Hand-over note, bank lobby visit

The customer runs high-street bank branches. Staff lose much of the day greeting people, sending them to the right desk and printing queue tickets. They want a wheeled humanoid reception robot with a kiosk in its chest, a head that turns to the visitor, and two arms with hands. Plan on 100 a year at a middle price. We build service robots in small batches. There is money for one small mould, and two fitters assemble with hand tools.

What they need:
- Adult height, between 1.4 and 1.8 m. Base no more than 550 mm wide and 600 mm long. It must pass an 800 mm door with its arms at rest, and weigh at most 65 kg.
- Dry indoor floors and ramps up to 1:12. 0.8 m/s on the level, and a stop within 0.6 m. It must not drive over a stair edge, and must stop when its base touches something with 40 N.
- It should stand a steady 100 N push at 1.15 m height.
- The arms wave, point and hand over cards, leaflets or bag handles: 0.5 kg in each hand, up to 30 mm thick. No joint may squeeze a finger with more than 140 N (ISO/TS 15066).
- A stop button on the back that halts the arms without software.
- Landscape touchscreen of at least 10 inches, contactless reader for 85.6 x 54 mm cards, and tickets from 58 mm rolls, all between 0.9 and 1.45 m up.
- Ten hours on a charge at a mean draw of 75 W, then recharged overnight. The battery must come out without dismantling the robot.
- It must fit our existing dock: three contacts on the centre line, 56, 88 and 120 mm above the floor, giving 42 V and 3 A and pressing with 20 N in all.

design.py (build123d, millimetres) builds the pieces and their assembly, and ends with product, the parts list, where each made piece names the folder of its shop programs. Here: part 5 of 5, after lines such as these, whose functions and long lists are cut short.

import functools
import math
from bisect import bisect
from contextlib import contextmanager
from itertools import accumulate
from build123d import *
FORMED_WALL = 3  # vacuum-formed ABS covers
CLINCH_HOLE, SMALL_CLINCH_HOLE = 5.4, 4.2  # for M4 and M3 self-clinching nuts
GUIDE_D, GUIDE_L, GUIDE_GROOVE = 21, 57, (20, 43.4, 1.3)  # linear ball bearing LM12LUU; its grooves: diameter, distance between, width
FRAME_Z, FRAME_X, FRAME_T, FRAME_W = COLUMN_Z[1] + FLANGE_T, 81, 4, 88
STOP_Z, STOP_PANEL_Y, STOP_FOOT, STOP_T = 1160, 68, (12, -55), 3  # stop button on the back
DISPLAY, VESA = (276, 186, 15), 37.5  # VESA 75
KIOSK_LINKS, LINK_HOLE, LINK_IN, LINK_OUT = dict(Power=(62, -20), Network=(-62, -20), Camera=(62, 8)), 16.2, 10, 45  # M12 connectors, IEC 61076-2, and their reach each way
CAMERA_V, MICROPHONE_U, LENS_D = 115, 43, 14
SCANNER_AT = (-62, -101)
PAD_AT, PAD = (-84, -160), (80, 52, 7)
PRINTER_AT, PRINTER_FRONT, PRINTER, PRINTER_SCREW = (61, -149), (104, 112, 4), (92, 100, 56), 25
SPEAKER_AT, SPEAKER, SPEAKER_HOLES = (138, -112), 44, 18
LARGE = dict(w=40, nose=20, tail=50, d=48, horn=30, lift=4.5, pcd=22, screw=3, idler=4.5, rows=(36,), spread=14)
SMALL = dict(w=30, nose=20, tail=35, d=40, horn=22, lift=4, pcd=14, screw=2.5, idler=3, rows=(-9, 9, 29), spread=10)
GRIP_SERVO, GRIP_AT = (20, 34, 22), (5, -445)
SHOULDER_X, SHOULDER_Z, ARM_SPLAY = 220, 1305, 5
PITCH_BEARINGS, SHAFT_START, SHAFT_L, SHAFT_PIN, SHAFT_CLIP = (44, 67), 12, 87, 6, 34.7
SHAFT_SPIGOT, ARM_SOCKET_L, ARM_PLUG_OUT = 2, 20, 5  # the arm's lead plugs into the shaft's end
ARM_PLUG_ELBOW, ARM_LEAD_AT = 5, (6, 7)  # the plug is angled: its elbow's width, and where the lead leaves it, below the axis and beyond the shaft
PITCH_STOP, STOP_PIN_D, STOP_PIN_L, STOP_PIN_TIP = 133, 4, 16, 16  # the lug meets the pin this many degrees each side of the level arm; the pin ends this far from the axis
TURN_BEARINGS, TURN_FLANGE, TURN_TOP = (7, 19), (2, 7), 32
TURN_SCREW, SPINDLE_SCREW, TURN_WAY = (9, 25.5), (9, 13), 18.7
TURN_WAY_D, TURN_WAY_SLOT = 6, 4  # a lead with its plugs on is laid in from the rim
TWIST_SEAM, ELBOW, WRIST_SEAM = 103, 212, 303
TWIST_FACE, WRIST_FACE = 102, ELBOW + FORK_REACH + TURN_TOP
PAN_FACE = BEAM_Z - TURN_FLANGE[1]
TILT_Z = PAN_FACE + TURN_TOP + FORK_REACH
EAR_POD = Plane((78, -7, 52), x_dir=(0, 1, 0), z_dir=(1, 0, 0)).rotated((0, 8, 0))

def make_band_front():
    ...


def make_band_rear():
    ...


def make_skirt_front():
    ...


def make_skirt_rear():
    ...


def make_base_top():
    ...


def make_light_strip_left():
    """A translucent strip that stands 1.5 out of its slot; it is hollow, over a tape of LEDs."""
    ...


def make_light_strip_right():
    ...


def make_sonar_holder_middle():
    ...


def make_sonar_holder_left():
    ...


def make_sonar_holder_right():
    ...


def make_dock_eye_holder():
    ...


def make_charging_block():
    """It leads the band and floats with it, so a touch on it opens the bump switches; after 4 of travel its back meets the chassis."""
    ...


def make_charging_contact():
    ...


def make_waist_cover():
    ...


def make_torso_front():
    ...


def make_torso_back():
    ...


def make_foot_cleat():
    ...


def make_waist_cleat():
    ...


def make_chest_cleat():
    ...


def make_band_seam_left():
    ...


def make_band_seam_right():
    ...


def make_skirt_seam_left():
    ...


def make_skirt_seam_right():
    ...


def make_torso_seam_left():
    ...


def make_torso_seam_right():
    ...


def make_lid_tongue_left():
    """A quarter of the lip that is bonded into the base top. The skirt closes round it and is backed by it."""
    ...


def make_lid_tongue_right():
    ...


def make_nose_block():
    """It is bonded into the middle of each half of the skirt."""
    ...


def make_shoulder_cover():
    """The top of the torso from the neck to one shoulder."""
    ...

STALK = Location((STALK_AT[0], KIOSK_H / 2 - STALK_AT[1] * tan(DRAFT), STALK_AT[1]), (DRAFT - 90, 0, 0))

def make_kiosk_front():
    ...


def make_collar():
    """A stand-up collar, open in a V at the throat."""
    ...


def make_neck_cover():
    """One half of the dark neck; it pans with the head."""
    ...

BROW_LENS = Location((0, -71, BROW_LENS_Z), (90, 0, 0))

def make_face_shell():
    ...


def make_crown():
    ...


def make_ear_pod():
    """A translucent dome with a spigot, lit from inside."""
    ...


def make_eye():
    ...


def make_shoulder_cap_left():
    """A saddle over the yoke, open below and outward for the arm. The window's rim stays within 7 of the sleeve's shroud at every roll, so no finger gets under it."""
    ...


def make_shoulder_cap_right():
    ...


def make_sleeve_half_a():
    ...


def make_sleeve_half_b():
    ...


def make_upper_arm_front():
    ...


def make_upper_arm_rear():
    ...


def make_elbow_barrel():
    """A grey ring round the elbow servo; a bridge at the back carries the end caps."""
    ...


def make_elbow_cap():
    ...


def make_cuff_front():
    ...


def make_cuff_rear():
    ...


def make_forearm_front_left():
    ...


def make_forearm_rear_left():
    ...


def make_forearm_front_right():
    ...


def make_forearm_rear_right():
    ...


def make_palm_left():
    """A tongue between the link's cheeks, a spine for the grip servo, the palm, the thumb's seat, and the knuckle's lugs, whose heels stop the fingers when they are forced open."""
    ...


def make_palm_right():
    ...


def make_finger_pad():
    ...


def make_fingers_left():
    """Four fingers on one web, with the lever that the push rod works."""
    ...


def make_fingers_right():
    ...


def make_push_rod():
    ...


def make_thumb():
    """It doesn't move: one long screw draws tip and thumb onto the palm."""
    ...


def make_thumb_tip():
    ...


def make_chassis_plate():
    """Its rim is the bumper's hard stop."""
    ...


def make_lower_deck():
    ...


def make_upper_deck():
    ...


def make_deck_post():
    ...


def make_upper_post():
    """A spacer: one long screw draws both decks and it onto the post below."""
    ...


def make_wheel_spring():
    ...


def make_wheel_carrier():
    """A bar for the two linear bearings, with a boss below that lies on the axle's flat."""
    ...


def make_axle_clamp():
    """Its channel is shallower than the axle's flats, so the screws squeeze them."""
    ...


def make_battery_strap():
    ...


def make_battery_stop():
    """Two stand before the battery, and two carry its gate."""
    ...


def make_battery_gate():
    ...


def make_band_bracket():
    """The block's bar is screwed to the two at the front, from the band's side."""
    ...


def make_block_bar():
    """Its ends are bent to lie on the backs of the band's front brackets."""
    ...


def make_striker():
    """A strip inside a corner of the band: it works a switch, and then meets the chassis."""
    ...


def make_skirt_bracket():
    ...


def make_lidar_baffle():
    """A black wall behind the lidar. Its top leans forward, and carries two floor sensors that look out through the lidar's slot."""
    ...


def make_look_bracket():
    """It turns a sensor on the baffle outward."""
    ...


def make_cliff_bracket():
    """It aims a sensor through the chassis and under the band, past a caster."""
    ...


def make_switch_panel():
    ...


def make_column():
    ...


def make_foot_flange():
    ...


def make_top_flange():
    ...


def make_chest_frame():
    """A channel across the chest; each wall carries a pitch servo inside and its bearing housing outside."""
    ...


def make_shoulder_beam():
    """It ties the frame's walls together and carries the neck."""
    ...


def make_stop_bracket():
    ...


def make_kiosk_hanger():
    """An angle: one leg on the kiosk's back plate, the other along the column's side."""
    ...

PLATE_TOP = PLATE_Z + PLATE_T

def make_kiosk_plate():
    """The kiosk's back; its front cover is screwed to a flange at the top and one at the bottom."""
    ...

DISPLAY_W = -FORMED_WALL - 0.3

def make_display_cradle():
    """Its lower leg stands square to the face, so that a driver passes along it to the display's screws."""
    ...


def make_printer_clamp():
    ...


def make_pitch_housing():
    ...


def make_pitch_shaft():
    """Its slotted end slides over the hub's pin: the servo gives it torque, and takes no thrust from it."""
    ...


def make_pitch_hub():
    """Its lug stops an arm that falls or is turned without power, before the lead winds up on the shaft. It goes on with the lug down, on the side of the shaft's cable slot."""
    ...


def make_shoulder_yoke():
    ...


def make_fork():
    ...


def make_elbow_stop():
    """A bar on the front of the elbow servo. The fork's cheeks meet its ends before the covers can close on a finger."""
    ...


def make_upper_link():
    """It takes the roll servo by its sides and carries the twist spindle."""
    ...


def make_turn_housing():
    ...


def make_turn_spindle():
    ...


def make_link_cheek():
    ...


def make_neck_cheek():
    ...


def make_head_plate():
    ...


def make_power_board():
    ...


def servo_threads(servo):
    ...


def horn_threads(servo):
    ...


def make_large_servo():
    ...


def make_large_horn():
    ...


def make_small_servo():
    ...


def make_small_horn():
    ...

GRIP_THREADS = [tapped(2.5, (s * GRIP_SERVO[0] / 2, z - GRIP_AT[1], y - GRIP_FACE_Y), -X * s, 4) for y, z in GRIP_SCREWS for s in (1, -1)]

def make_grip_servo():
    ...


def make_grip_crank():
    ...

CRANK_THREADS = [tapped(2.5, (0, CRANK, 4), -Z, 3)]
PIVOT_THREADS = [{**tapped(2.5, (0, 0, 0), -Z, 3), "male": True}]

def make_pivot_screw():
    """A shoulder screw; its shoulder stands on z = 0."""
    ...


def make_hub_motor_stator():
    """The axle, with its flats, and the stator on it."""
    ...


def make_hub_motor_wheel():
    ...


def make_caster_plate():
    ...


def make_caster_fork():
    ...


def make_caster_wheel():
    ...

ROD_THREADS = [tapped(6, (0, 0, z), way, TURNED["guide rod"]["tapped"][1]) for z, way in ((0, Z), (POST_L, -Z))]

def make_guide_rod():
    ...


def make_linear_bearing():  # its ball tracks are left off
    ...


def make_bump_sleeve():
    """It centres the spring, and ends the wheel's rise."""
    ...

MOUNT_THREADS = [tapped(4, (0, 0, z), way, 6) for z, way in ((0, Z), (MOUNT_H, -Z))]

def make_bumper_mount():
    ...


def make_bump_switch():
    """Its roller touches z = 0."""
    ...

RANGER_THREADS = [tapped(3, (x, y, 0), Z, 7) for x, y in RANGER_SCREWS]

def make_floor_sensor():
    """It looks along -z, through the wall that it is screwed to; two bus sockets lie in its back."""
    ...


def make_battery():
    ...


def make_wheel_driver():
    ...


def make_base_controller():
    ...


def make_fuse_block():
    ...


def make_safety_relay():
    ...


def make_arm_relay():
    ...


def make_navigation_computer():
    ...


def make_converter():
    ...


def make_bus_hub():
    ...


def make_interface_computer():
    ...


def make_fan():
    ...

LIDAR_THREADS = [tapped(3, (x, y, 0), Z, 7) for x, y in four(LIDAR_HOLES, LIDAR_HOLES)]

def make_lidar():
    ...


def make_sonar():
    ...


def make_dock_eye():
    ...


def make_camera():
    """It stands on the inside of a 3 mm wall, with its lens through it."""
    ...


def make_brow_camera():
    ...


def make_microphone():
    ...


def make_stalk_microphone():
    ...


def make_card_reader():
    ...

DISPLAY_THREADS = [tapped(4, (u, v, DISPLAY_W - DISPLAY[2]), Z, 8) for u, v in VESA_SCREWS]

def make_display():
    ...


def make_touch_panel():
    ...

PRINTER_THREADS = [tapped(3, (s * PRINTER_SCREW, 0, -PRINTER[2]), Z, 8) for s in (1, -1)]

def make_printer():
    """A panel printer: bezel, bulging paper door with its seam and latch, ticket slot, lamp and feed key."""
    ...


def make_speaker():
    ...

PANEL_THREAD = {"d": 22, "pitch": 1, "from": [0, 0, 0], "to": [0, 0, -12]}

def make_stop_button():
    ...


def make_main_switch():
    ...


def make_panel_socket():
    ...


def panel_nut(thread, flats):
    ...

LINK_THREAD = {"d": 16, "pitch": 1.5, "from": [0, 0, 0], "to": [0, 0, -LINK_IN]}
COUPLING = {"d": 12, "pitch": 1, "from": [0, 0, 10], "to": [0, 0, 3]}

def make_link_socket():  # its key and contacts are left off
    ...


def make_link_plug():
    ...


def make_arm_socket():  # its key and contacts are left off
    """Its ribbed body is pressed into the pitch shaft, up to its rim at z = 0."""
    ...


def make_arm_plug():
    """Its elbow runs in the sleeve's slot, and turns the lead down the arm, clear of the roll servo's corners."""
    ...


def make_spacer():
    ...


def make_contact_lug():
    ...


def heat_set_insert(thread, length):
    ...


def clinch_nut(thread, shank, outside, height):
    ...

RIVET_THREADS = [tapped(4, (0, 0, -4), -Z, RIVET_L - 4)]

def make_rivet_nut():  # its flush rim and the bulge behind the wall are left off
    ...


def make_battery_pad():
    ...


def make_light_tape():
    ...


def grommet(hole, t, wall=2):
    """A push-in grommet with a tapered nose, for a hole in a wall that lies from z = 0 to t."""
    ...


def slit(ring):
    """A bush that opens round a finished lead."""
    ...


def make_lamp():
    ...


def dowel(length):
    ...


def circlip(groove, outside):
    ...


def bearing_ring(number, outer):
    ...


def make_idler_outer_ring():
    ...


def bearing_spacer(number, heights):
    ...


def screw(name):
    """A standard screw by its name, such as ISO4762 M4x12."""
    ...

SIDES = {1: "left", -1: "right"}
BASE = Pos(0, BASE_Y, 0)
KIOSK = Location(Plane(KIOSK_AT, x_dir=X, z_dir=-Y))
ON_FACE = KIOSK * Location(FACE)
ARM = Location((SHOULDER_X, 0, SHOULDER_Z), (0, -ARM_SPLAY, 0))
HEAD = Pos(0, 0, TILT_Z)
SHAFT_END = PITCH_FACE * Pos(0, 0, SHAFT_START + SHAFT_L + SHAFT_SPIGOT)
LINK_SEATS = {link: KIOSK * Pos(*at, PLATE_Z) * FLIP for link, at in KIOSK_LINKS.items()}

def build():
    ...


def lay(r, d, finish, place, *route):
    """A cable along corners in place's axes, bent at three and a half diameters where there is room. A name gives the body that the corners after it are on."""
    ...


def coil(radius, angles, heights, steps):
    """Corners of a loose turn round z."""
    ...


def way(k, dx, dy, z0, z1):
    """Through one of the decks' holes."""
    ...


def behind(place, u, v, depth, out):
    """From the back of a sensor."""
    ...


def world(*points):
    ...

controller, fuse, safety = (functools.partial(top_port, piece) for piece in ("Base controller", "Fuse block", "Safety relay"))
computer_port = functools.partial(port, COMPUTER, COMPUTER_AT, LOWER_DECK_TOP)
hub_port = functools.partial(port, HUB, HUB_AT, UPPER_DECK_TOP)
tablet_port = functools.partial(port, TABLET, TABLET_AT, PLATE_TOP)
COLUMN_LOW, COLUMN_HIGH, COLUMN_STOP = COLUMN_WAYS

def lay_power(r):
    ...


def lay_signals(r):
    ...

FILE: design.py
def lay_column(r):
    def cable(d, finish, *route):
        lay(r, d, finish, BASE, *route)

    def to_plug(link, out):
        return behind(LINK_SEATS[link], 0, 0, -LINK_OUT, -out)[::-1]

    def out_of_column(s):
        return world((s * 6, -7, COLUMN_HIGH - 120), (s * 17, 5, COLUMN_HIGH - 80), (s * 5, 16, COLUMN_HIGH - 40), (s * 5, 16, COLUMN_HIGH), (s * 5, 52, COLUMN_HIGH), (s * 56, 44, COLUMN_HIGH + 16))

    cable(5, "orange", *fuse("kiosk", 254), (156, 78, 254), *way(1, 4, -5, 254, 384), *world((84, -7, 384), (56, -7, COLUMN_LOW), (6, -7, COLUMN_LOW)), *out_of_column(1), *to_plug("Power", 45))
    cable(5, "blue", *computer_port(-50, 1, 22, 275), Pos(-6, -7, 275), *out_of_column(-1), *to_plug("Network", 45))
    cable(4, "yellow", *safety("button", 242), *way(0, 0, 11, 242, COLUMN_LOW), (-116, 126, COLUMN_LOW), (-108, 96, COLUMN_LOW), (-62, 88, COLUMN_LOW), *world((-62, 0, COLUMN_LOW), (-16, 0, COLUMN_LOW), (-16, 16, 1080), (0, 16, 1150), (0, 16, COLUMN_STOP), (0, 47, COLUMN_STOP), (0, 47, STOP_Z + 9.5)))
    back = FRAME_X - LARGE["d"] + 3.5
    for r.side in (-1, 1):
        cable(4, "black", *hub_port(16, -1, 20), *world((6, 64, COLUMN_LOW), (6, 5.5, COLUMN_LOW), (8, 5.5, SHOULDER_Z - 20), (back, 5.5, SHOULDER_Z - 20)))
    under = PAN_FACE - SMALL["d"] + 3.5
    cable(4, "black", *hub_port(0, -1, 20), *world((0, 64, COLUMN_LOW), (0, 5.5, COLUMN_LOW), (0, 5.5, 1240), (5.5, 20, 1268), (5.5, 20, under)))
    tail = TILT_Z + SMALL["tail"] - 3.5
    cable(3, "black", *world((-5.5, 20, under), (-5.5, 20, 1274), (-TURN_WAY, 14, 1258), (-TURN_WAY, -TURN_WAY, 1258), (-TURN_WAY, -TURN_WAY, 1349), *coil(34, (275, 435), (1347, 1349), 4)), "neck", *world((-10, 30, 1349), (-10, 26, 1400)), "head", *world((-10, 28, tail + 16), (-10, 5.5, tail + 16), (-10, 5.5, tail)))
    head_cable = [*to_plug("Camera", 70)[::-1], *world((44, 58, 1225), (30, 56, 1260), (TURN_WAY, -TURN_WAY, 1260), (TURN_WAY, -TURN_WAY, 1349), *coil(27.5, (0, 360), (1349, 1354), 9))]
    cable(3, "grey", *head_cable, "neck", *world((12, 24, 1356), (12, 24, 1400)), "head", *world((12, 28, 1460), (12, 20, 1545)), *behind(HEAD * BROW_LENS, 0, 0, 11, 30)[::-1])
    for r.side in (-1, 1):
        cable(3, "pair", "head", *behind(HEAD * BROW_LENS, 7, 0, 11, 12), HEAD * Pos(45, -20, 125), *behind(HEAD * Location(EAR_POD), 0, 0, 8, 18)[::-1])


def lay_kiosk(r):
    """Each lead to the front cover has a service loop, so that it is plugged in with the cover held 140 off."""
    def cable(d, finish, *route):
        lay(r, d, finish, KIOSK, *route)

    cable(5, "orange", *behind(LINK_SEATS["Power"], 0, 0, LINK_IN, 36), *tablet_port(36, 1, 22, 48)[::-1])
    cable(5, "blue", *behind(LINK_SEATS["Network"], 0, 0, LINK_IN, 36), *tablet_port(-36, 1, 22, 48)[::-1])
    cable(3, "grey", *behind(LINK_SEATS["Camera"], 0, 0, LINK_IN, 40), (60, -34, 62), *tablet_port(0, 1, 22, 62)[::-1])
    cable(4, "black", *tablet_port(52, 1, 26), (96, -36, 28), *behind(ON_FACE, 96, -25, DISPLAY[2] - DISPLAY_W, 22)[::-1])
    cable(4, "black", *tablet_port(52, -1, 18), (30, -146, 36), (-62, -132, 36), (-62, -163, 36), (56, -163, 36), *behind(ON_FACE, 90, -185, PRINTER[2], 24)[::-1])
    cable(3, "grey", *tablet_port(-52, -1, 14), (-96, -144, 22), (-98, -70, 36), (-128, -25, 42), (-136, -64, 64), *behind(ON_FACE, *PAD_AT, 15, 30)[::-1])
    cable(3, "grey", *tablet_port(-52, 1, 24), (-86, -42, 22), (-86, 50, 20), (-112, 50, 24), (-108, -30, 50), *behind(ON_FACE, *SCANNER_AT, 11, 25)[::-1])
    cable(3, "grey", *tablet_port(64, 1, 14), (135, -50, 12), (135, 120, 11), (64, 135, 11), *behind(ON_FACE, 0, CAMERA_V, 11, 20)[::-1])
    cable(3, "pair", *tablet_port(-64, 1, 14), (-140, -50, 12), (-140, 120, 12), *behind(KIOSK * STALK, 0, 0, FORMED_WALL + 2, 20)[::-1])
    for r.side in (-1, 1):
        cable(3, "pair", *behind(ON_FACE, MICROPHONE_U, CAMERA_V + 4, 9, 14), *behind(ON_FACE, 8, CAMERA_V + 4, 11, 12)[::-1])
        cable(3, "pair", *tablet_port(28, -1, 28), (100, -158, 14), (*SPEAKER_AT, 42), (*SPEAKER_AT, PLATE_TOP + 19))


def lay_arm(r):
    """The bus goes from servo to servo, with a slack loop or a loose turn at each joint."""
    shoulder, root, upper, forearm, hand = (f"{SIDES[r.side]} {part}" for part in ("shoulder", "arm root", "upper arm", "forearm", "hand"))

    def cable(*route):
        lay(r, 3, "black", ARM, *route)

    def through_housing(face):
        """Down through a turn housing's flange, into the back of its servo."""
        back = -face - SMALL["d"]
        return [(-TURN_WAY, TURN_WAY, 17 - face), (-TURN_WAY, TURN_WAY, -face - 6), (-24, 15, -face - 18), (-25, 6, back + 2), (-24, 5.5, back - 11), (20, 5.5, back - 11), (20, 5.5, back + 3.5)]

    axis = Pos(0, 0, SHOULDER_Z)
    to_window = [axis * Pos(*p) for p in ((FRAME_X - LARGE["d"] + 3.5, -5.5, -20), (23, -5.5, -20), (24, -34, -20), (70, -56, -24), (99, -62, 3.5), (99, -15, 3.5))]
    in_shaft = [axis * Pos(*p) for p in ((99, -14, -11.5), (100, 0, -17), (115, 0, -15), (122, 0, 0))]
    tail = -LARGE["tail"] + 3.5
    meander = [(-26, 0, -19.5), (-26, 19, -19.5), (-26, 19, -38.5), (-26, -19, -38.5), (-27, -19, -58), (-27, -2, -58)]  # it is drawn out as the arm rolls up
    cable(*to_window, shoulder, *in_shaft, SHAFT_END * Pos(0, 0, -ARM_SOCKET_L))
    cable(shoulder, *(SHAFT_END * Pos(0, ARM_LEAD_AT[0] + down, ARM_LEAD_AT[1]) for down in (0, 3)), root, *meander, (-5.5, 14, -58), (-5.5, 14, tail))
    cable(root, (5.5, 14, tail), (5.5, 14, -58), (30, -1, -57), (30, -2, -77), *coil(30, (-45, -540), (-77.5, -85), 11)[:-1], (-30, -6, -85), upper, *through_housing(TWIST_FACE))
    back, top = -TWIST_FACE - SMALL["d"], SMALL["tail"] - ELBOW
    cable(upper, (20, -5.5, back + 3.5), (20, -5.5, back - 11), (-10, -5.5, top + 11), (-10, -5.5, top - 3.5))
    cable(upper, (-16.5, -5.5, 20 - ELBOW), (-29.4, -5.5, 20 - ELBOW), (-29.2, -11, -ELBOW), forearm, (-29.2, 0, -ELBOW - 24), (-30, 0, -267), *coil(31, (135, -180), (-268, -275), 7)[:-1], (-30, -6, -275), hand, *through_housing(WRIST_FACE))
    back, top = -WRIST_FACE - SMALL["d"], GRIP_AT[1] + GRIP_SERVO[1] - GRIP_SERVO[0] / 2
    cable(hand, (20, -5.5, back + 3.5), (20, -5.5, back - 11), (-6, -5.5, -350), (-21, -5.5, -366), (-21, -8, -405), (GRIP_AT[0], -8.5, top + 11), (GRIP_AT[0], -8.5, top - 2.5))


def lay_cables(r):
    lay_power(r)
    lay_signals(r)
    lay_column(r)
    lay_kiosk(r)
    for r.side in (-1, 1):
        lay_arm(r)


# ---------------------------------------------------------------- the product

WHITE, GREY, GLOW, NYLON = "#f4f1ec paint", "#605d58 paint", "#c4e2ff plastic", "white plastic"
HUB_MOTOR = "5.5 inch brushless hub motor 36 V 100 W, 5 N m, with Hall sensors and encoder"
CASTER = "swivel caster 50 mm, 40 kg"
TOUCH_DISPLAY = "11.5 inch open-frame touch display 12 V 8 W, VESA 75"
LARGE_SERVO = "brushless planetary bus servo 24 V 30 W, 38 mN m through 330:1, 7 N m continuous, 14 peak, 12-bit output encoder"
SMALL_SERVO = "brushless planetary bus servo 24 V 12 W, 10 mN m through 500:1, 3 N m continuous, current-limited to 4, 12-bit output encoder"
MICRO_SERVO = "micro bus servo 24 V 3 W, 290:1, 0.2 N m continuous, with an overload clutch that slips at 0.6"
IDLER = "flanged ball bearing F624ZZ, 4 x 13 x 5"
LINK_CODINGS = dict(Power="T-coded, 63 V 12 A", Network="D-coded, for Ethernet", Camera="A-coded, for USB 2")
PANEL_MALE = [{"male": True, **PANEL_THREAD}]
PANEL_FEMALE = [{"male": False, **PANEL_THREAD, "to": [0, 0, -4]}]


def unit(name, grams, finish="black plastic", material="ABS", **more):
    return {"bought": name, "grams": grams, "finish": finish, "material": material, **more}


MADE = {  # material, finish
    "Chassis plate": ("mild steel S235", "black paint"),
    "Lower deck": ("aluminium 5052-H32", "black paint"),
    "Upper deck": ("mild steel S235", "black paint"),
    "Deck post": ("aluminium 6061-T6", "aluminium"),
    "Upper post": ("aluminium 6061-T6", "aluminium"),
    "Wheel spring": ("spring steel", "steel"),
    "Wheel carrier": ("aluminium 6061-T6", "aluminium"),
    "Axle clamp": ("aluminium 6061-T6", "aluminium"),
    "Battery strap": ("stainless steel 304", "stainless steel"),
    "Battery stop": ("mild steel S235", "black paint"),
    "Battery gate": ("mild steel S235", "black paint"),
    "Band bracket": ("mild steel S235", "black paint"),
    "Block bar": ("mild steel S235", "black paint"),
    "Striker": ("mild steel S235", "black paint"),
    "Cliff bracket": ("mild steel S235", "black paint"),
    "Look bracket": ("mild steel S235", "black paint"),
    "Skirt bracket": ("mild steel S235", "black paint"),
    "Lidar baffle": ("aluminium 5052-H32", "black paint"),
    "Switch panel": ("mild steel S235", "black paint"),
    "Power board": ("FR4", "green plastic"),
    "Charging block": ("PA12", WHITE),
    "Charging contact": ("brass C360", "brass"),
    "Band front": ("ABS", WHITE),
    "Band rear": ("ABS", WHITE),
    "Skirt front": ("ABS", WHITE),
    "Skirt rear": ("ABS", WHITE),
    "Base top": ("ABS", WHITE),
    "Band seam left": ("PA12", NYLON),
    "Band seam right": ("PA12", NYLON),
    "Skirt seam left": ("PA12", NYLON),
    "Skirt seam right": ("PA12", NYLON),
    "Torso seam left": ("PA12", NYLON),
    "Torso seam right": ("PA12", NYLON),
    "Lid tongue left": ("PA12", NYLON),
    "Lid tongue right": ("PA12", NYLON),
    "Nose block": ("PA12", NYLON),
    "Light strip left": ("PA12", GLOW),
    "Light strip right": ("PA12", GLOW),
    "Sonar holder left": ("resin", WHITE),
    "Sonar holder middle": ("resin", WHITE),
    "Sonar holder right": ("resin", WHITE),
    "Dock eye holder": ("resin", WHITE),
    "Column": ("mild steel S235", "black paint"),
    "Foot flange": ("mild steel S235", "black paint"),
    "Top flange": ("mild steel S235", "black paint"),
    "Foot cleat": ("PA12", NYLON),
    "Waist cleat": ("PA12", NYLON),
    "Chest cleat": ("PA12", NYLON),
    "Waist cover": ("ABS", WHITE),
    "Torso front": ("ABS", WHITE),
    "Torso back": ("ABS", WHITE),
    "Shoulder cover": ("ABS", WHITE),
    "Chest frame": ("aluminium 5052-H32", "aluminium"),
    "Shoulder beam": ("aluminium 5052-H32", "aluminium"),
    "Stop bracket": ("mild steel S235", "yellow paint"),
    "Kiosk hanger": ("aluminium 5052-H32", "aluminium"),
    "Kiosk plate": ("aluminium 5052-H32", WHITE),
    "Kiosk front": ("ABS", WHITE),
    "Display cradle": ("aluminium 5052-H32", "aluminium"),
    "Printer clamp": ("aluminium 5052-H32", "aluminium"),
    "Pitch housing": ("aluminium 6061-T6", "aluminium"),
    "Pitch shaft": ("stainless steel 303", "stainless steel"),
    "Pitch hub": ("stainless steel 303", "stainless steel"),
    "Shoulder yoke": ("aluminium 5052-H32", "aluminium"),
    "Upper link": ("aluminium 5052-H32", "aluminium"),
    "Turn housing": ("aluminium 6061-T6", "aluminium"),
    "Turn spindle": ("aluminium 7075-T6", "aluminium"),
    "Link cheek": ("structural steel S355", "zinc steel"),
    "Neck cheek": ("aluminium 5052-H32", "aluminium"),
    "Fork": ("aluminium 5052-H32", "aluminium"),
    "Elbow stop": ("aluminium 6061-T6", "aluminium"),
    "Shoulder cap left": ("PA12", WHITE),
    "Shoulder cap right": ("PA12", WHITE),
    "Sleeve half A": ("PA12", WHITE),
    "Sleeve half B": ("PA12", WHITE),
    "Upper arm front": ("PA12", WHITE),
    "Upper arm rear": ("PA12", WHITE),
    "Elbow barrel": ("PA12", GREY),
    "Elbow cap": ("PA12", GREY),
    "Cuff front": ("PA12", WHITE),
    "Cuff rear": ("PA12", WHITE),
    "Forearm front left": ("PA12", WHITE),
    "Forearm rear left": ("PA12", WHITE),
    "Forearm front right": ("PA12", WHITE),
    "Forearm rear right": ("PA12", WHITE),
    "Palm left": ("PA12", GREY),
    "Palm right": ("PA12", GREY),
    "Fingers left": ("PA12", WHITE),
    "Fingers right": ("PA12", WHITE),
    "Finger pad": ("rubber", "#55534f rubber"),
    "Push rod": ("stainless steel 304", "stainless steel"),
    "Thumb": ("PA12", WHITE),
    "Thumb tip": ("PA12", GREY),
    "Neck cover": ("PA12", "#1c2030 paint"),
    "Collar": ("PA12", WHITE),
    "Head plate": ("aluminium 5052-H32", "aluminium"),
    "Face": ("PA12", WHITE),
    "Crown": ("PA12", WHITE),
    "Ear pod": ("PA12", "#e4e2fa plastic"),
    "Eye": ("resin", "black paint"),
}
BOUGHT = {
    "Hub motor stator": unit(HUB_MOTOR, 1300, "steel", "steel"),
    "Hub motor wheel": unit(HUB_MOTOR, 1400, "black rubber", "rubber"),
    "Caster plate": unit(CASTER, 80, "zinc steel", "steel"),
    "Caster fork": unit(CASTER, 70, "zinc steel", "steel"),
    "Caster wheel": unit(CASTER, 50, "dark grey plastic"),
    "Guide rod": unit("hardened and ground shaft 12 h6 x 120, both ends tapped M6", 100, "steel", "steel", threads=ROD_THREADS),
    "Linear bearing": unit("long linear ball bearing LM12LUU, 12 x 21 x 57, sealed", 80, "steel", "steel"),
    "Guide circlip": unit("circlip DIN 471 21 x 1.2", 1.4, "blackened steel", "spring steel", flexible=True),
    "Bump sleeve": unit("nylon spacer 17 x 12.4 x 40", 5, "white plastic", "PA6"),
    "Bumper mount": unit("rubber mount 15 x 20, M4 inside at both ends, 45 Shore A", 7, "black rubber", "rubber", threads=MOUNT_THREADS),
    "Bump switch": unit("V3 microswitch with roller lever, normally closed, 4 mm of overtravel, 30 V 0.1 A", 7),
    "Floor sensor": unit("infrared time-of-flight ranging module 5 V with serial bus, 2 degree beam, 0.05 to 2 m", 8, threads=RANGER_THREADS),
    "Battery": unit("lithium battery pack 10S 37 V 29 Ah of sixty 21700 cells, with protection board, thermistor, and fused charge ports with blocking diodes", 6000, "blue plastic"),
    "Wheel driver": unit("two-channel hub motor driver 24 to 48 V, 15 A, with a quick-stop input, and short-circuit braking when unpowered", 430, "blackened steel", "aluminium"),
    "Base controller": unit("microcontroller I/O module 12 V 3 W with CAN, RS-485 and inertial sensor", 220, "grey plastic"),
    "Fuse block": unit("covered blade fuse block 32 V with ground bar, five ways: 2, 1, 5, 1 and 5 A", 130),
    "Safety relay": unit("two-channel safety relay 12 V 3 W with cross-fault detection, monitored reset, two instant contacts and two delayed by 1.5 s", 180, "yellow plastic"),
    "Arm relay": unit("braking relay module: force-guided changeover relay 24 V 30 A with 12 V 1 W coil, and a 1 ohm 25 W resistor on its break contact", 110, "yellow plastic"),
    "Navigation computer": unit("fanless x86 computer 12 V 30 W with radio", 1900, "aluminium", "aluminium"),
    "Servo converter": unit("DC-DC converter 37 V to 24 V 20 A", 330, "aluminium", "aluminium"),
    "Logic converter": unit("DC-DC converter 37 V to 12 V 10 A", 300, "aluminium", "aluminium"),
    "Bus hub": unit("RS-485 power hub 24 V 20 A with USB and three fused ports", 90, "grey plastic"),
    "Interface computer": unit("ARM computer 12 V 8 W with USB hub, RS-485 and audio amplifier", 240, "blackened steel", "aluminium"),
    "Fan": unit("fan 60 x 15, 12 V 1.5 W", 40),
    "Lidar": unit("planar lidar 905 nm, 5 V 2.5 W", 190, threads=LIDAR_THREADS),
    "Sonar": unit("ultrasonic ranging module 5 V with serial bus", 12),
    "Dock eye": unit("infrared docking receiver 5 V", 4),
    "Contact lug": unit("ring terminal M4", 2, "copper", "copper"),
    "Board spacer": unit("spacer 6 x 3.2 x 10", 2, "brass", "brass"),
    "Main switch": unit("latching push switch 22 mm, 48 V 30 A", 45, "stainless steel", "steel", threads=PANEL_MALE),
    "Reset button": unit("push button 22 mm, one NO contact, 24 V 1 A", 30, "blue plastic", threads=PANEL_MALE),
    "Charge socket": unit("keyed panel socket 22 mm, 48 V 5 A, with a third pin that the plug bridges", 25, threads=PANEL_MALE),
    "Service socket": unit("RJ45 panel socket 22 mm", 20, threads=PANEL_MALE),
    "Stop button": unit("latching emergency stop button 22 mm, two NC contacts, 48 V 3 A", 60, "red plastic", threads=PANEL_MALE),
    "Panel nut": unit("panel nut M22 x 1", 6, "zinc steel", "steel", threads=PANEL_FEMALE),
    "Display": unit(TOUCH_DISPLAY, 900, threads=DISPLAY_THREADS),
    "Touch panel": unit(TOUCH_DISPLAY, 300, "#a8f0f4 plastic", "glass"),
    "Printer": unit("58 mm thermal panel printer 12 V 2 A with cutter", 480, "#e6e0da plastic", threads=PRINTER_THREADS),
    "Card reader": unit("contactless card reader 13.56 MHz, USB", 70),
    "Camera": unit("USB camera module 1080p with two microphone inputs", 8),
    "Brow camera": unit("USB camera module 1080p, wide lens, with 5 V header", 12),
    "Microphone": unit("microphone capsule", 3, "#ddd8d2 plastic"),
    "Stalk microphone": unit("stalk microphone", 8, "#4a4038 plastic"),
    "Speaker": unit("loudspeaker 44 mm, 4 ohm 3 W", 45),
    "Large servo": unit(LARGE_SERVO, 350, material="aluminium", threads=servo_threads(LARGE)),
    "Large servo horn": unit(LARGE_SERVO, 20, "steel", "steel", threads=horn_threads(LARGE)),
    "Small servo": unit(SMALL_SERVO, 150, material="aluminium", threads=servo_threads(SMALL)),
    "Small servo horn": unit(SMALL_SERVO, 10, "steel", "steel", threads=horn_threads(SMALL)),
    "Grip servo": unit(MICRO_SERVO, 20, threads=GRIP_THREADS),
    "Grip servo crank": unit(MICRO_SERVO, 1.5, "aluminium", "aluminium", threads=CRANK_THREADS),
    "Knuckle shaft": {"bought": "ISO2338 4x60"},
    "Pitch bearing inner ring": {"bought": "BEARING 6804"},
    "Pitch bearing outer ring": {"bought": "BEARING 6804"},
    "Turn bearing inner ring": {"bought": "BEARING 6805"},
    "Turn bearing outer ring": {"bought": "BEARING 6805"},
    "Idler bearing inner ring": unit(IDLER, 1, "steel", "steel"),
    "Idler bearing outer ring": unit(IDLER, 2.4, "steel", "steel"),
    "Pitch spacer": unit("ground bearing spacer 23 x 20.1 x 16", 12, "steel", "steel"),
    "Turn spacer": unit("ground bearing spacer 28 x 25.1 x 5", 5, "steel", "steel"),
    "Pitch circlip": unit("circlip DIN 471 20 x 1.2", 1.3, "blackened steel", "spring steel", flexible=True),
    "Turn circlip": unit("circlip DIN 471 25 x 1.2", 1.9, "blackened steel", "spring steel", flexible=True),
    "Grommet 16x1.5": unit("cable grommet for a 16 mm hole in a 1.5 mm wall", 1, "black rubber", "rubber"),
    "Grommet 16x2": unit("cable grommet for a 16 mm hole in a 2 mm wall", 1, "black rubber", "rubber"),
    "Grommet 16x5": unit("cable grommet for a 16 mm hole in a 5 mm wall", 1, "black rubber", "rubber"),
    "Grommet 25x2": unit("cable grommet for a 25 mm hole in a 2 mm wall", 2, "black rubber", "rubber"),
    "Grommet 34x3": unit("cable grommet for a 34 mm hole in a 3 mm wall", 3, "black rubber", "rubber"),
    "Grommet 34x6": unit("cable grommet for a 34 mm hole in a 6 mm wall", 4, "black rubber", "rubber"),
    "Arm socket": unit("keyed 4-pin press-in socket for an 11 mm bore, 30 V 5 A, with lead", 4, "nickel", "brass"),
    "Arm plug": unit("keyed 4-pin right-angle push-in plug 7 mm, 30 V 5 A, with moulded lead", 3, "nickel", "brass"),
    **{f"{link} socket": unit(f"M12 panel socket with lead, {coding}", 18, "nickel", "brass", threads=[{"male": True, **LINK_THREAD}, {"male": False, **COUPLING, "to": [0, 0, 1]}]) for link, coding in LINK_CODINGS.items()},
    **{f"{link} plug": unit(f"M12 plug, {coding}", 20, "nickel", "brass", threads=[{"male": True, **COUPLING}]) for link, coding in LINK_CODINGS.items()},
    "Socket nut": unit("panel nut M16 x 1.5", 4, "nickel", "brass", threads=[{"male": False, **LINK_THREAD, "to": [0, 0, -4]}]),
    "Cable bush": unit("slit cable grommet for a 6 mm hole in a 5 mm wall", 0.2, "black rubber", "rubber"),
    "Clinch nut": {"bought": "CLINCH M4"},
    "Small clinch nut": {"bought": "CLINCH M3"},
    "Rivet nut": unit("knurled blind rivet nut M4 with flush rim", 1, "zinc steel", "steel", threads=RIVET_THREADS),
    "Pivot screw": unit("hardened steel shoulder screw M2.5, shoulder 3.5 f9 x 1.9", 0.5, "blackened steel", "steel", threads=PIVOT_THREADS),
    "Battery pad": unit("self-adhesive EPDM foam tape 20 x 3, faced with a sliding film", 1.5, "black rubber", "foam"),
    "Light tape": unit("side-bending LED tape 10 mm, 12 V 1 W", 3, "white plastic"),
    "Thumb insert": {"bought": "INSERT M4x8"},
    "Lever insert": {"bought": "INSERT M2.5x4"},
    "Cross pin": {"bought": "ISO2338 4x20"},
    "Stop pin": {"bought": f"ISO2338 {STOP_PIN_D}x{STOP_PIN_L}"},
    "Insert": {"bought": "INSERT M3x6"},
    "Lamp": unit("5 mm LED with built-in resistor, 5 V 20 mA", 0.3, "clear", "acrylic"),
}

if __name__ == "__main__":
    robot = build()
    assembly = Compound(children=[
        *robot.copies("Chassis plate", make_chassis_plate()),  # Chassis plate
        *robot.copies("Lower deck", make_lower_deck()),  # Lower deck
        *robot.copies("Upper deck", make_upper_deck()),  # Upper deck
        *robot.copies("Deck post", make_deck_post()),  # Deck post
        *robot.copies("Upper post", make_upper_post()),  # Upper post
        *robot.copies("Wheel spring", make_wheel_spring()),  # Wheel spring
        *robot.copies("Wheel carrier", make_wheel_carrier()),  # Wheel carrier
        *robot.copies("Axle clamp", make_axle_clamp()),  # Axle clamp

        *robot.copies("Battery strap", make_battery_strap()),  # Battery strap
        *robot.copies("Battery stop", make_battery_stop()),  # Battery stop
        *robot.copies("Battery gate", make_battery_gate()),  # Battery gate
        *robot.copies("Band bracket", make_band_bracket()),  # Band bracket
        *robot.copies("Block bar", make_block_bar()),  # Block bar
        *robot.copies("Striker", make_striker()),  # Striker
        *robot.copies("Cliff bracket", make_cliff_bracket()),  # Cliff bracket
        *robot.copies("Look bracket", make_look_bracket()),  # Look bracket
        *robot.copies("Skirt bracket", make_skirt_bracket()),  # Skirt bracket
        *robot.copies("Lidar baffle", make_lidar_baffle()),  # Lidar baffle
        *robot.copies("Switch panel", make_switch_panel()),  # Switch panel
        *robot.copies("Power board", make_power_board()),  # Power board
        *robot.copies("Charging block", make_charging_block()),  # Charging block
        *robot.copies("Charging contact", make_charging_contact()),  # Charging contact
        *robot.copies("Band front", make_band_front()),  # Band front
        *robot.copies("Band rear", make_band_rear()),  # Band rear
        *robot.copies("Skirt front", make_skirt_front()),  # Skirt front
        *robot.copies("Skirt rear", make_skirt_rear()),  # Skirt rear
        *robot.copies("Base top", make_base_top()),  # Base top
        *robot.copies("Band seam left", make_band_seam_left()),  # Band seam left
        *robot.copies("Band seam right", make_band_seam_right()),  # Band seam right
        *robot.copies("Skirt seam left", make_skirt_seam_left()),  # Skirt seam left
        *robot.copies("Skirt seam right", make_skirt_seam_right()),  # Skirt seam right
        *robot.copies("Torso seam left", make_torso_seam_left()),  # Torso seam left
        *robot.copies("Torso seam right", make_torso_seam_right()),  # Torso seam right
        *robot.copies("Lid tongue left", make_lid_tongue_left()),  # Lid tongue left
        *robot.copies("Lid tongue right", make_lid_tongue_right()),  # Lid tongue right
        *robot.copies("Nose block", make_nose_block()),  # Nose block
        *robot.copies("Light strip left", make_light_strip_left()),  # Light strip left
        *robot.copies("Light strip right", make_light_strip_right()),  # Light strip right
        *robot.copies("Sonar holder left", make_sonar_holder_left()),  # Sonar holder left
        *robot.copies("Sonar holder middle", make_sonar_holder_middle()),  # Sonar holder middle
        *robot.copies("Sonar holder right", make_sonar_holder_right()),  # Sonar holder right
        *robot.copies("Dock eye holder", make_dock_eye_holder()),  # Dock eye holder
        *robot.copies("Column", make_column()),  # Column
        *robot.copies("Foot flange", make_foot_flange()),  # Foot flange
        *robot.copies("Top flange", make_top_flange()),  # Top flange
        *robot.copies("Foot cleat", make_foot_cleat()),  # Foot cleat
        *robot.copies("Waist cleat", make_waist_cleat()),  # Waist cleat
        *robot.copies("Chest cleat", make_chest_cleat()),  # Chest cleat
        *robot.copies("Waist cover", make_waist_cover()),  # Waist cover
        *robot.copies("Torso front", make_torso_front()),  # Torso front
        *robot.copies("Torso back", make_torso_back()),  # Torso back
        *robot.copies("Shoulder cover", make_shoulder_cover()),  # Shoulder cover
        *robot.copies("Chest frame", make_chest_frame()),  # Chest frame
        *robot.copies("Shoulder beam", make_shoulder_beam()),  # Shoulder beam
        *robot.copies("Stop bracket", make_stop_bracket()),  # Stop bracket
        *robot.copies("Kiosk hanger", make_kiosk_hanger()),  # Kiosk hanger
        *robot.copies("Kiosk plate", make_kiosk_plate()),  # Kiosk plate
        *robot.copies("Kiosk front", make_kiosk_front()),  # Kiosk front
        *robot.copies("Display cradle", make_display_cradle()),  # Display cradle
        *robot.copies("Printer clamp", make_printer_clamp()),  # Printer clamp
        *robot.copies("Pitch housing", make_pitch_housing()),  # Pitch housing
        *robot.copies("Pitch shaft", make_pitch_shaft()),  # Pitch shaft
        *robot.copies("Pitch hub", make_pitch_hub()),  # Pitch hub
        *robot.copies("Shoulder yoke", make_shoulder_yoke()),  # Shoulder yoke
        *robot.copies("Upper link", make_upper_link()),  # Upper link
        *robot.copies("Turn housing", make_turn_housing()),  # Turn housing
        *robot.copies("Turn spindle", make_turn_spindle()),  # Turn spindle
        *robot.copies("Link cheek", make_link_cheek()),  # Link cheek
        *robot.copies("Neck cheek", make_neck_cheek()),  # Neck cheek
        *robot.copies("Fork", make_fork()),  # Fork
        *robot.copies("Elbow stop", make_elbow_stop()),  # Elbow stop
        *robot.copies("Shoulder cap left", make_shoulder_cap_left()),  # Shoulder cap left
        *robot.copies("Shoulder cap right", make_shoulder_cap_right()),  # Shoulder cap right
        *robot.copies("Sleeve half A", make_sleeve_half_a()),  # Sleeve half A
        *robot.copies("Sleeve half B", make_sleeve_half_b()),  # Sleeve half B
        *robot.copies("Upper arm front", make_upper_arm_front()),  # Upper arm front
        *robot.copies("Upper arm rear", make_upper_arm_rear()),  # Upper arm rear
        *robot.copies("Elbow barrel", make_elbow_barrel()),  # Elbow barrel
        *robot.copies("Elbow cap", make_elbow_cap()),  # Elbow cap
        *robot.copies("Cuff front", make_cuff_front()),  # Cuff front
        *robot.copies("Cuff rear", make_cuff_rear()),  # Cuff rear
        *robot.copies("Forearm front left", make_forearm_front_left()),  # Forearm front left
        *robot.copies("Forearm rear left", make_forearm_rear_left()),  # Forearm rear left
        *robot.copies("Forearm front right", make_forearm_front_right()),  # Forearm front right
        *robot.copies("Forearm rear right", make_forearm_rear_right()),  # Forearm rear right
        *robot.copies("Palm left", make_palm_left()),  # Palm left
        *robot.copies("Palm right", make_palm_right()),  # Palm right
        *robot.copies("Fingers left", make_fingers_left()),  # Fingers left
        *robot.copies("Fingers right", make_fingers_right()),  # Fingers right
        *robot.copies("Finger pad", make_finger_pad()),  # Finger pad
        *robot.copies("Push rod", make_push_rod()),  # Push rod
        *robot.copies("Thumb", make_thumb()),  # Thumb
        *robot.copies("Thumb tip", make_thumb_tip()),  # Thumb tip
        *robot.copies("Neck cover", make_neck_cover()),  # Neck cover
        *robot.copies("Collar", make_collar()),  # Collar
        *robot.copies("Head plate", make_head_plate()),  # Head plate
        *robot.copies("Face", make_face_shell()),  # Face
        *robot.copies("Crown", make_crown()),  # Crown
        *robot.copies("Ear pod", make_ear_pod()),  # Ear pod
        *robot.copies("Eye", make_eye()),  # Eye
        *robot.copies("Hub motor stator", make_hub_motor_stator()),  # Hub motor stator
        *robot.copies("Hub motor wheel", make_hub_motor_wheel()),  # Hub motor wheel
        *robot.copies("Caster plate", make_caster_plate()),  # Caster plate
        *robot.copies("Caster fork", make_caster_fork()),  # Caster fork
        *robot.copies("Caster wheel", make_caster_wheel()),  # Caster wheel
        *robot.copies("Guide rod", make_guide_rod()),  # Guide rod
        *robot.copies("Linear bearing", make_linear_bearing()),  # Linear bearing
        *robot.copies("Guide circlip", circlip(GUIDE_GROOVE[0], 25)),  # Guide circlip
        *robot.copies("Bump sleeve", make_bump_sleeve()),  # Bump sleeve
        *robot.copies("Bumper mount", make_bumper_mount()),  # Bumper mount
        *robot.copies("Bump switch", make_bump_switch()),  # Bump switch
        *robot.copies("Floor sensor", make_floor_sensor()),  # Floor sensor
        *robot.copies("Battery", make_battery()),  # Battery
        *robot.copies("Wheel driver", make_wheel_driver()),  # Wheel driver
        *robot.copies("Base controller", make_base_controller()),  # Base controller
        *robot.copies("Fuse block", make_fuse_block()),  # Fuse block
        *robot.copies("Safety relay", make_safety_relay()),  # Safety relay
        *robot.copies("Arm relay", make_arm_relay()),  # Arm relay
        *robot.copies("Navigation computer", make_navigation_computer()),  # Navigation computer
        *robot.copies("Servo converter", make_converter()),  # Servo converter
        *robot.copies("Logic converter", make_converter()),  # Logic converter
        *robot.copies("Bus hub", make_bus_hub()),  # Bus hub
        *robot.copies("Interface computer", make_interface_computer()),  # Interface computer
        *robot.copies("Fan", make_fan()),  # Fan
        *robot.copies("Lidar", make_lidar()),  # Lidar
        *robot.copies("Sonar", make_sonar()),  # Sonar
        *robot.copies("Dock eye", make_dock_eye()),  # Dock eye
        *robot.copies("Contact lug", make_contact_lug()),  # Contact lug
        *robot.copies("Board spacer", make_spacer()),  # Board spacer
        *robot.copies("Main switch", make_main_switch()),  # Main switch
        *robot.copies("Reset button", make_main_switch()),  # Reset button
        *robot.copies("Charge socket", make_panel_socket()),  # Charge socket
        *robot.copies("Service socket", make_panel_socket()),  # Service socket
        *robot.copies("Stop button", make_stop_button()),  # Stop button
        *robot.copies("Panel nut", panel_nut(22, 26)),  # Panel nut
        *robot.copies("Display", make_display()),  # Display
        *robot.copies("Touch panel", make_touch_panel()),  # Touch panel
        *robot.copies("Printer", make_printer()),  # Printer
        *robot.copies("Card reader", make_card_reader()),  # Card reader
        *robot.copies("Camera", make_camera()),  # Camera
        *robot.copies("Brow camera", make_brow_camera()),  # Brow camera
        *robot.copies("Microphone", make_microphone()),  # Microphone
        *robot.copies("Stalk microphone", make_stalk_microphone()),  # Stalk microphone
        *robot.copies("Speaker", make_speaker()),  # Speaker
        *robot.copies("Large servo", make_large_servo()),  # Large servo
        *robot.copies("Large servo horn", make_large_horn()),  # Large servo horn
        *robot.copies("Small servo", make_small_servo()),  # Small servo
        *robot.copies("Small servo horn", make_small_horn()),  # Small servo horn
        *robot.copies("Grip servo", make_grip_servo()),  # Grip servo
        *robot.copies("Grip servo crank", make_grip_crank()),  # Grip servo crank
        *robot.copies("Knuckle shaft", dowel(60)),  # Knuckle shaft
        *robot.copies("Pitch bearing inner ring", bearing_ring("6804", False)),  # Pitch bearing inner ring
        *robot.copies("Pitch bearing outer ring", bearing_ring("6804", True)),  # Pitch bearing outer ring
        *robot.copies("Turn bearing inner ring", bearing_ring("6805", False)),  # Turn bearing inner ring
        *robot.copies("Turn bearing outer ring", bearing_ring("6805", True)),  # Turn bearing outer ring
        *robot.copies("Idler bearing inner ring", bearing_ring("624", False)),  # Idler bearing inner ring
        *robot.copies("Idler bearing outer ring", make_idler_outer_ring()),  # Idler bearing outer ring
        *robot.copies("Pitch spacer", bearing_spacer("6804", PITCH_BEARINGS)),  # Pitch spacer
        *robot.copies("Turn spacer", bearing_spacer("6805", TURN_BEARINGS)),  # Turn spacer
        *robot.copies("Pitch circlip", circlip(19, 24)),  # Pitch circlip
        *robot.copies("Turn circlip", circlip(23.9, 29)),  # Turn circlip
        *robot.copies("Grommet 16x1.5", grommet(16, 1.5)),  # Grommet 16x1.5
        *robot.copies("Grommet 16x2", grommet(16, 2)),  # Grommet 16x2
        *robot.copies("Grommet 16x5", grommet(16, 5)),  # Grommet 16x5
        *robot.copies("Grommet 25x2", grommet(25, 2)),  # Grommet 25x2
        *robot.copies("Grommet 34x3", grommet(34, 3)),  # Grommet 34x3
        *robot.copies("Grommet 34x6", grommet(34, 6)),  # Grommet 34x6
        *robot.copies("Arm socket", make_arm_socket()),  # Arm socket
        *robot.copies("Arm plug", make_arm_plug()),  # Arm plug
        *robot.copies("Power socket", make_link_socket()),  # Power socket
        *robot.copies("Network socket", make_link_socket()),  # Network socket
        *robot.copies("Camera socket", make_link_socket()),  # Camera socket
        *robot.copies("Power plug", make_link_plug()),  # Power plug
        *robot.copies("Network plug", make_link_plug()),  # Network plug
        *robot.copies("Camera plug", make_link_plug()),  # Camera plug
        *robot.copies("Socket nut", panel_nut(16, 19)),  # Socket nut
        *robot.copies("Cable bush", slit(grommet(TURN_WAY_D, 5, 1.2))),  # Cable bush
        *robot.copies("Clinch nut", clinch_nut(4, CLINCH_HOLE, 7.9, 2)),  # Clinch nut
        *robot.copies("Small clinch nut", clinch_nut(3, SMALL_CLINCH_HOLE, 6.3, 1.5)),  # Small clinch nut
        *robot.copies("Rivet nut", make_rivet_nut()),  # Rivet nut
        *robot.copies("Pivot screw", make_pivot_screw()),  # Pivot screw
        *robot.copies("Battery pad", make_battery_pad()),  # Battery pad
        *robot.copies("Light tape", make_light_tape()),  # Light tape
        *robot.copies("Thumb insert", heat_set_insert(4, 8)),  # Thumb insert
        *robot.copies("Lever insert", heat_set_insert(2.5, 4)),  # Lever insert
        *robot.copies("Cross pin", dowel(20)),  # Cross pin
        *robot.copies("Stop pin", dowel(STOP_PIN_L)),  # Stop pin
        *robot.copies("Insert", heat_set_insert(3, 6)),  # Insert
        *robot.copies("Lamp", make_lamp()),  # Lamp
        *robot.copies("Sunk screw M3x8", screw("ISO10642 M3x8")),  # Sunk screw M3x8
        *robot.copies("Sunk screw M3x10", screw("ISO10642 M3x10")),  # Sunk screw M3x10
        *robot.copies("Cap screw M2.5x6", screw("ISO4762 M2.5x6")),  # Cap screw M2.5x6
        *robot.copies("Cap screw M2.5x8", screw("ISO4762 M2.5x8")),  # Cap screw M2.5x8
        *robot.copies("Cap screw M3x8", screw("ISO4762 M3x8")),  # Cap screw M3x8
        *robot.copies("Cap screw M3x10", screw("ISO4762 M3x10")),  # Cap screw M3x10
        *robot.copies("Cap screw M3x16", screw("ISO4762 M3x16")),  # Cap screw M3x16
        *robot.copies("Cap screw M4x8", screw("ISO4762 M4x8")),  # Cap screw M4x8
        *robot.copies("Cap screw M4x12", screw("ISO4762 M4x12")),  # Cap screw M4x12
        *robot.copies("Cap screw M4x20", screw("ISO4762 M4x20")),  # Cap screw M4x20
        *robot.copies("Cap screw M4x65", screw("ISO4762 M4x65")),  # Cap screw M4x65
        *robot.copies("Cap screw M6x10", screw("ISO4762 M6x10")),  # Cap screw M6x10
        *robot.copies("Cap screw M6x12", screw("ISO4762 M6x12")),  # Cap screw M6x12
        *robot.copies("Cap screw M6x16", screw("ISO4762 M6x16")),  # Cap screw M6x16
        *robot.copies("Cap screw M6x70", screw("ISO4762 M6x70")),  # Cap screw M6x70
        *robot.copies("Cap screw M6x140", screw("ISO4762 M6x140")),  # Cap screw M6x140
        *robot.copies("Button screw M3x6", screw("ISO7380 M3x6")),  # Button screw M3x6
        *robot.copies("Button screw M3x8", screw("ISO7380 M3x8")),  # Button screw M3x8
        *robot.copies("Button screw M4x8", screw("ISO7380 M4x8")),  # Button screw M4x8
        *robot.copies("Button screw M4x10", screw("ISO7380 M4x10")),  # Button screw M4x10
        *robot.copies("Button screw M5x8", screw("ISO7380 M5x8")),  # Button screw M5x8
        *robot.copies("Tapping screw 2.2x6.5", screw("TAPPING 2.2x6.5")),  # Tapping screw 2.2x6.5
        *robot.copies("Tapping screw 2.9x9.5", screw("TAPPING 2.9x9.5")),  # Tapping screw 2.9x9.5
    ])

    product = {
        "name": "Humanoid reception robot",
        "yearly": 100,
        "pieces": {
            **{name: {"folder": name.lower().replace(" ", "_"), "material": material, "finish": finish} for name, (material, finish) in MADE.items()},
            **BOUGHT,
            **{name: {"bought": standard} for name, standard in robot.screws.items()},
        },
        "bodies": robot.bodies,
        "joins": robot.joins,
        "joints": robot.joints,
        "stops": robot.stops,
        "loops": robot.loops,
        "springs": robot.springs,
        "drives": robot.drives,
        "tools": robot.tools,
        "rolls": {"along": [0, -1, 0], "wheels": robot.wheels},
        "cables": robot.cables,
        "order": robot.steps[0],
        "show": [
            {"move": {"roll": 300, "head pan": -25}, "seconds": 1.4},
            {"light": True, "seconds": 0.3},
            {"move": {"head pan": 0, "right shoulder pitch": 60, "right shoulder roll": 45, "right elbow": 55, "right wrist turn": 70, "right grip": -75}, "seconds": 1.6},
            {"move": {"right arm twist": 45}, "seconds": 0.6},
            {"move": {"right arm twist": 0}, "seconds": 0.6},
            {"move": {"head tilt": 14, "right shoulder pitch": 35, "right shoulder roll": 5, "right elbow": 55, "right wrist turn": 0, "right grip": 4}, "seconds": 1.2},
            {"move": {"head tilt": 0, "head pan": 50, "left shoulder pitch": 45, "left shoulder roll": 45, "left arm twist": 40, "left elbow": 35, "left wrist turn": 80, "left grip": -50, "right shoulder pitch": 0, "right elbow": 0, "right grip": 0}, "seconds": 1.6},
        ],
        "spec": {"size": [None, None, 1600], "grams": 52000, "volts": 37, "watts": 75, "run_hours": 10},
    }
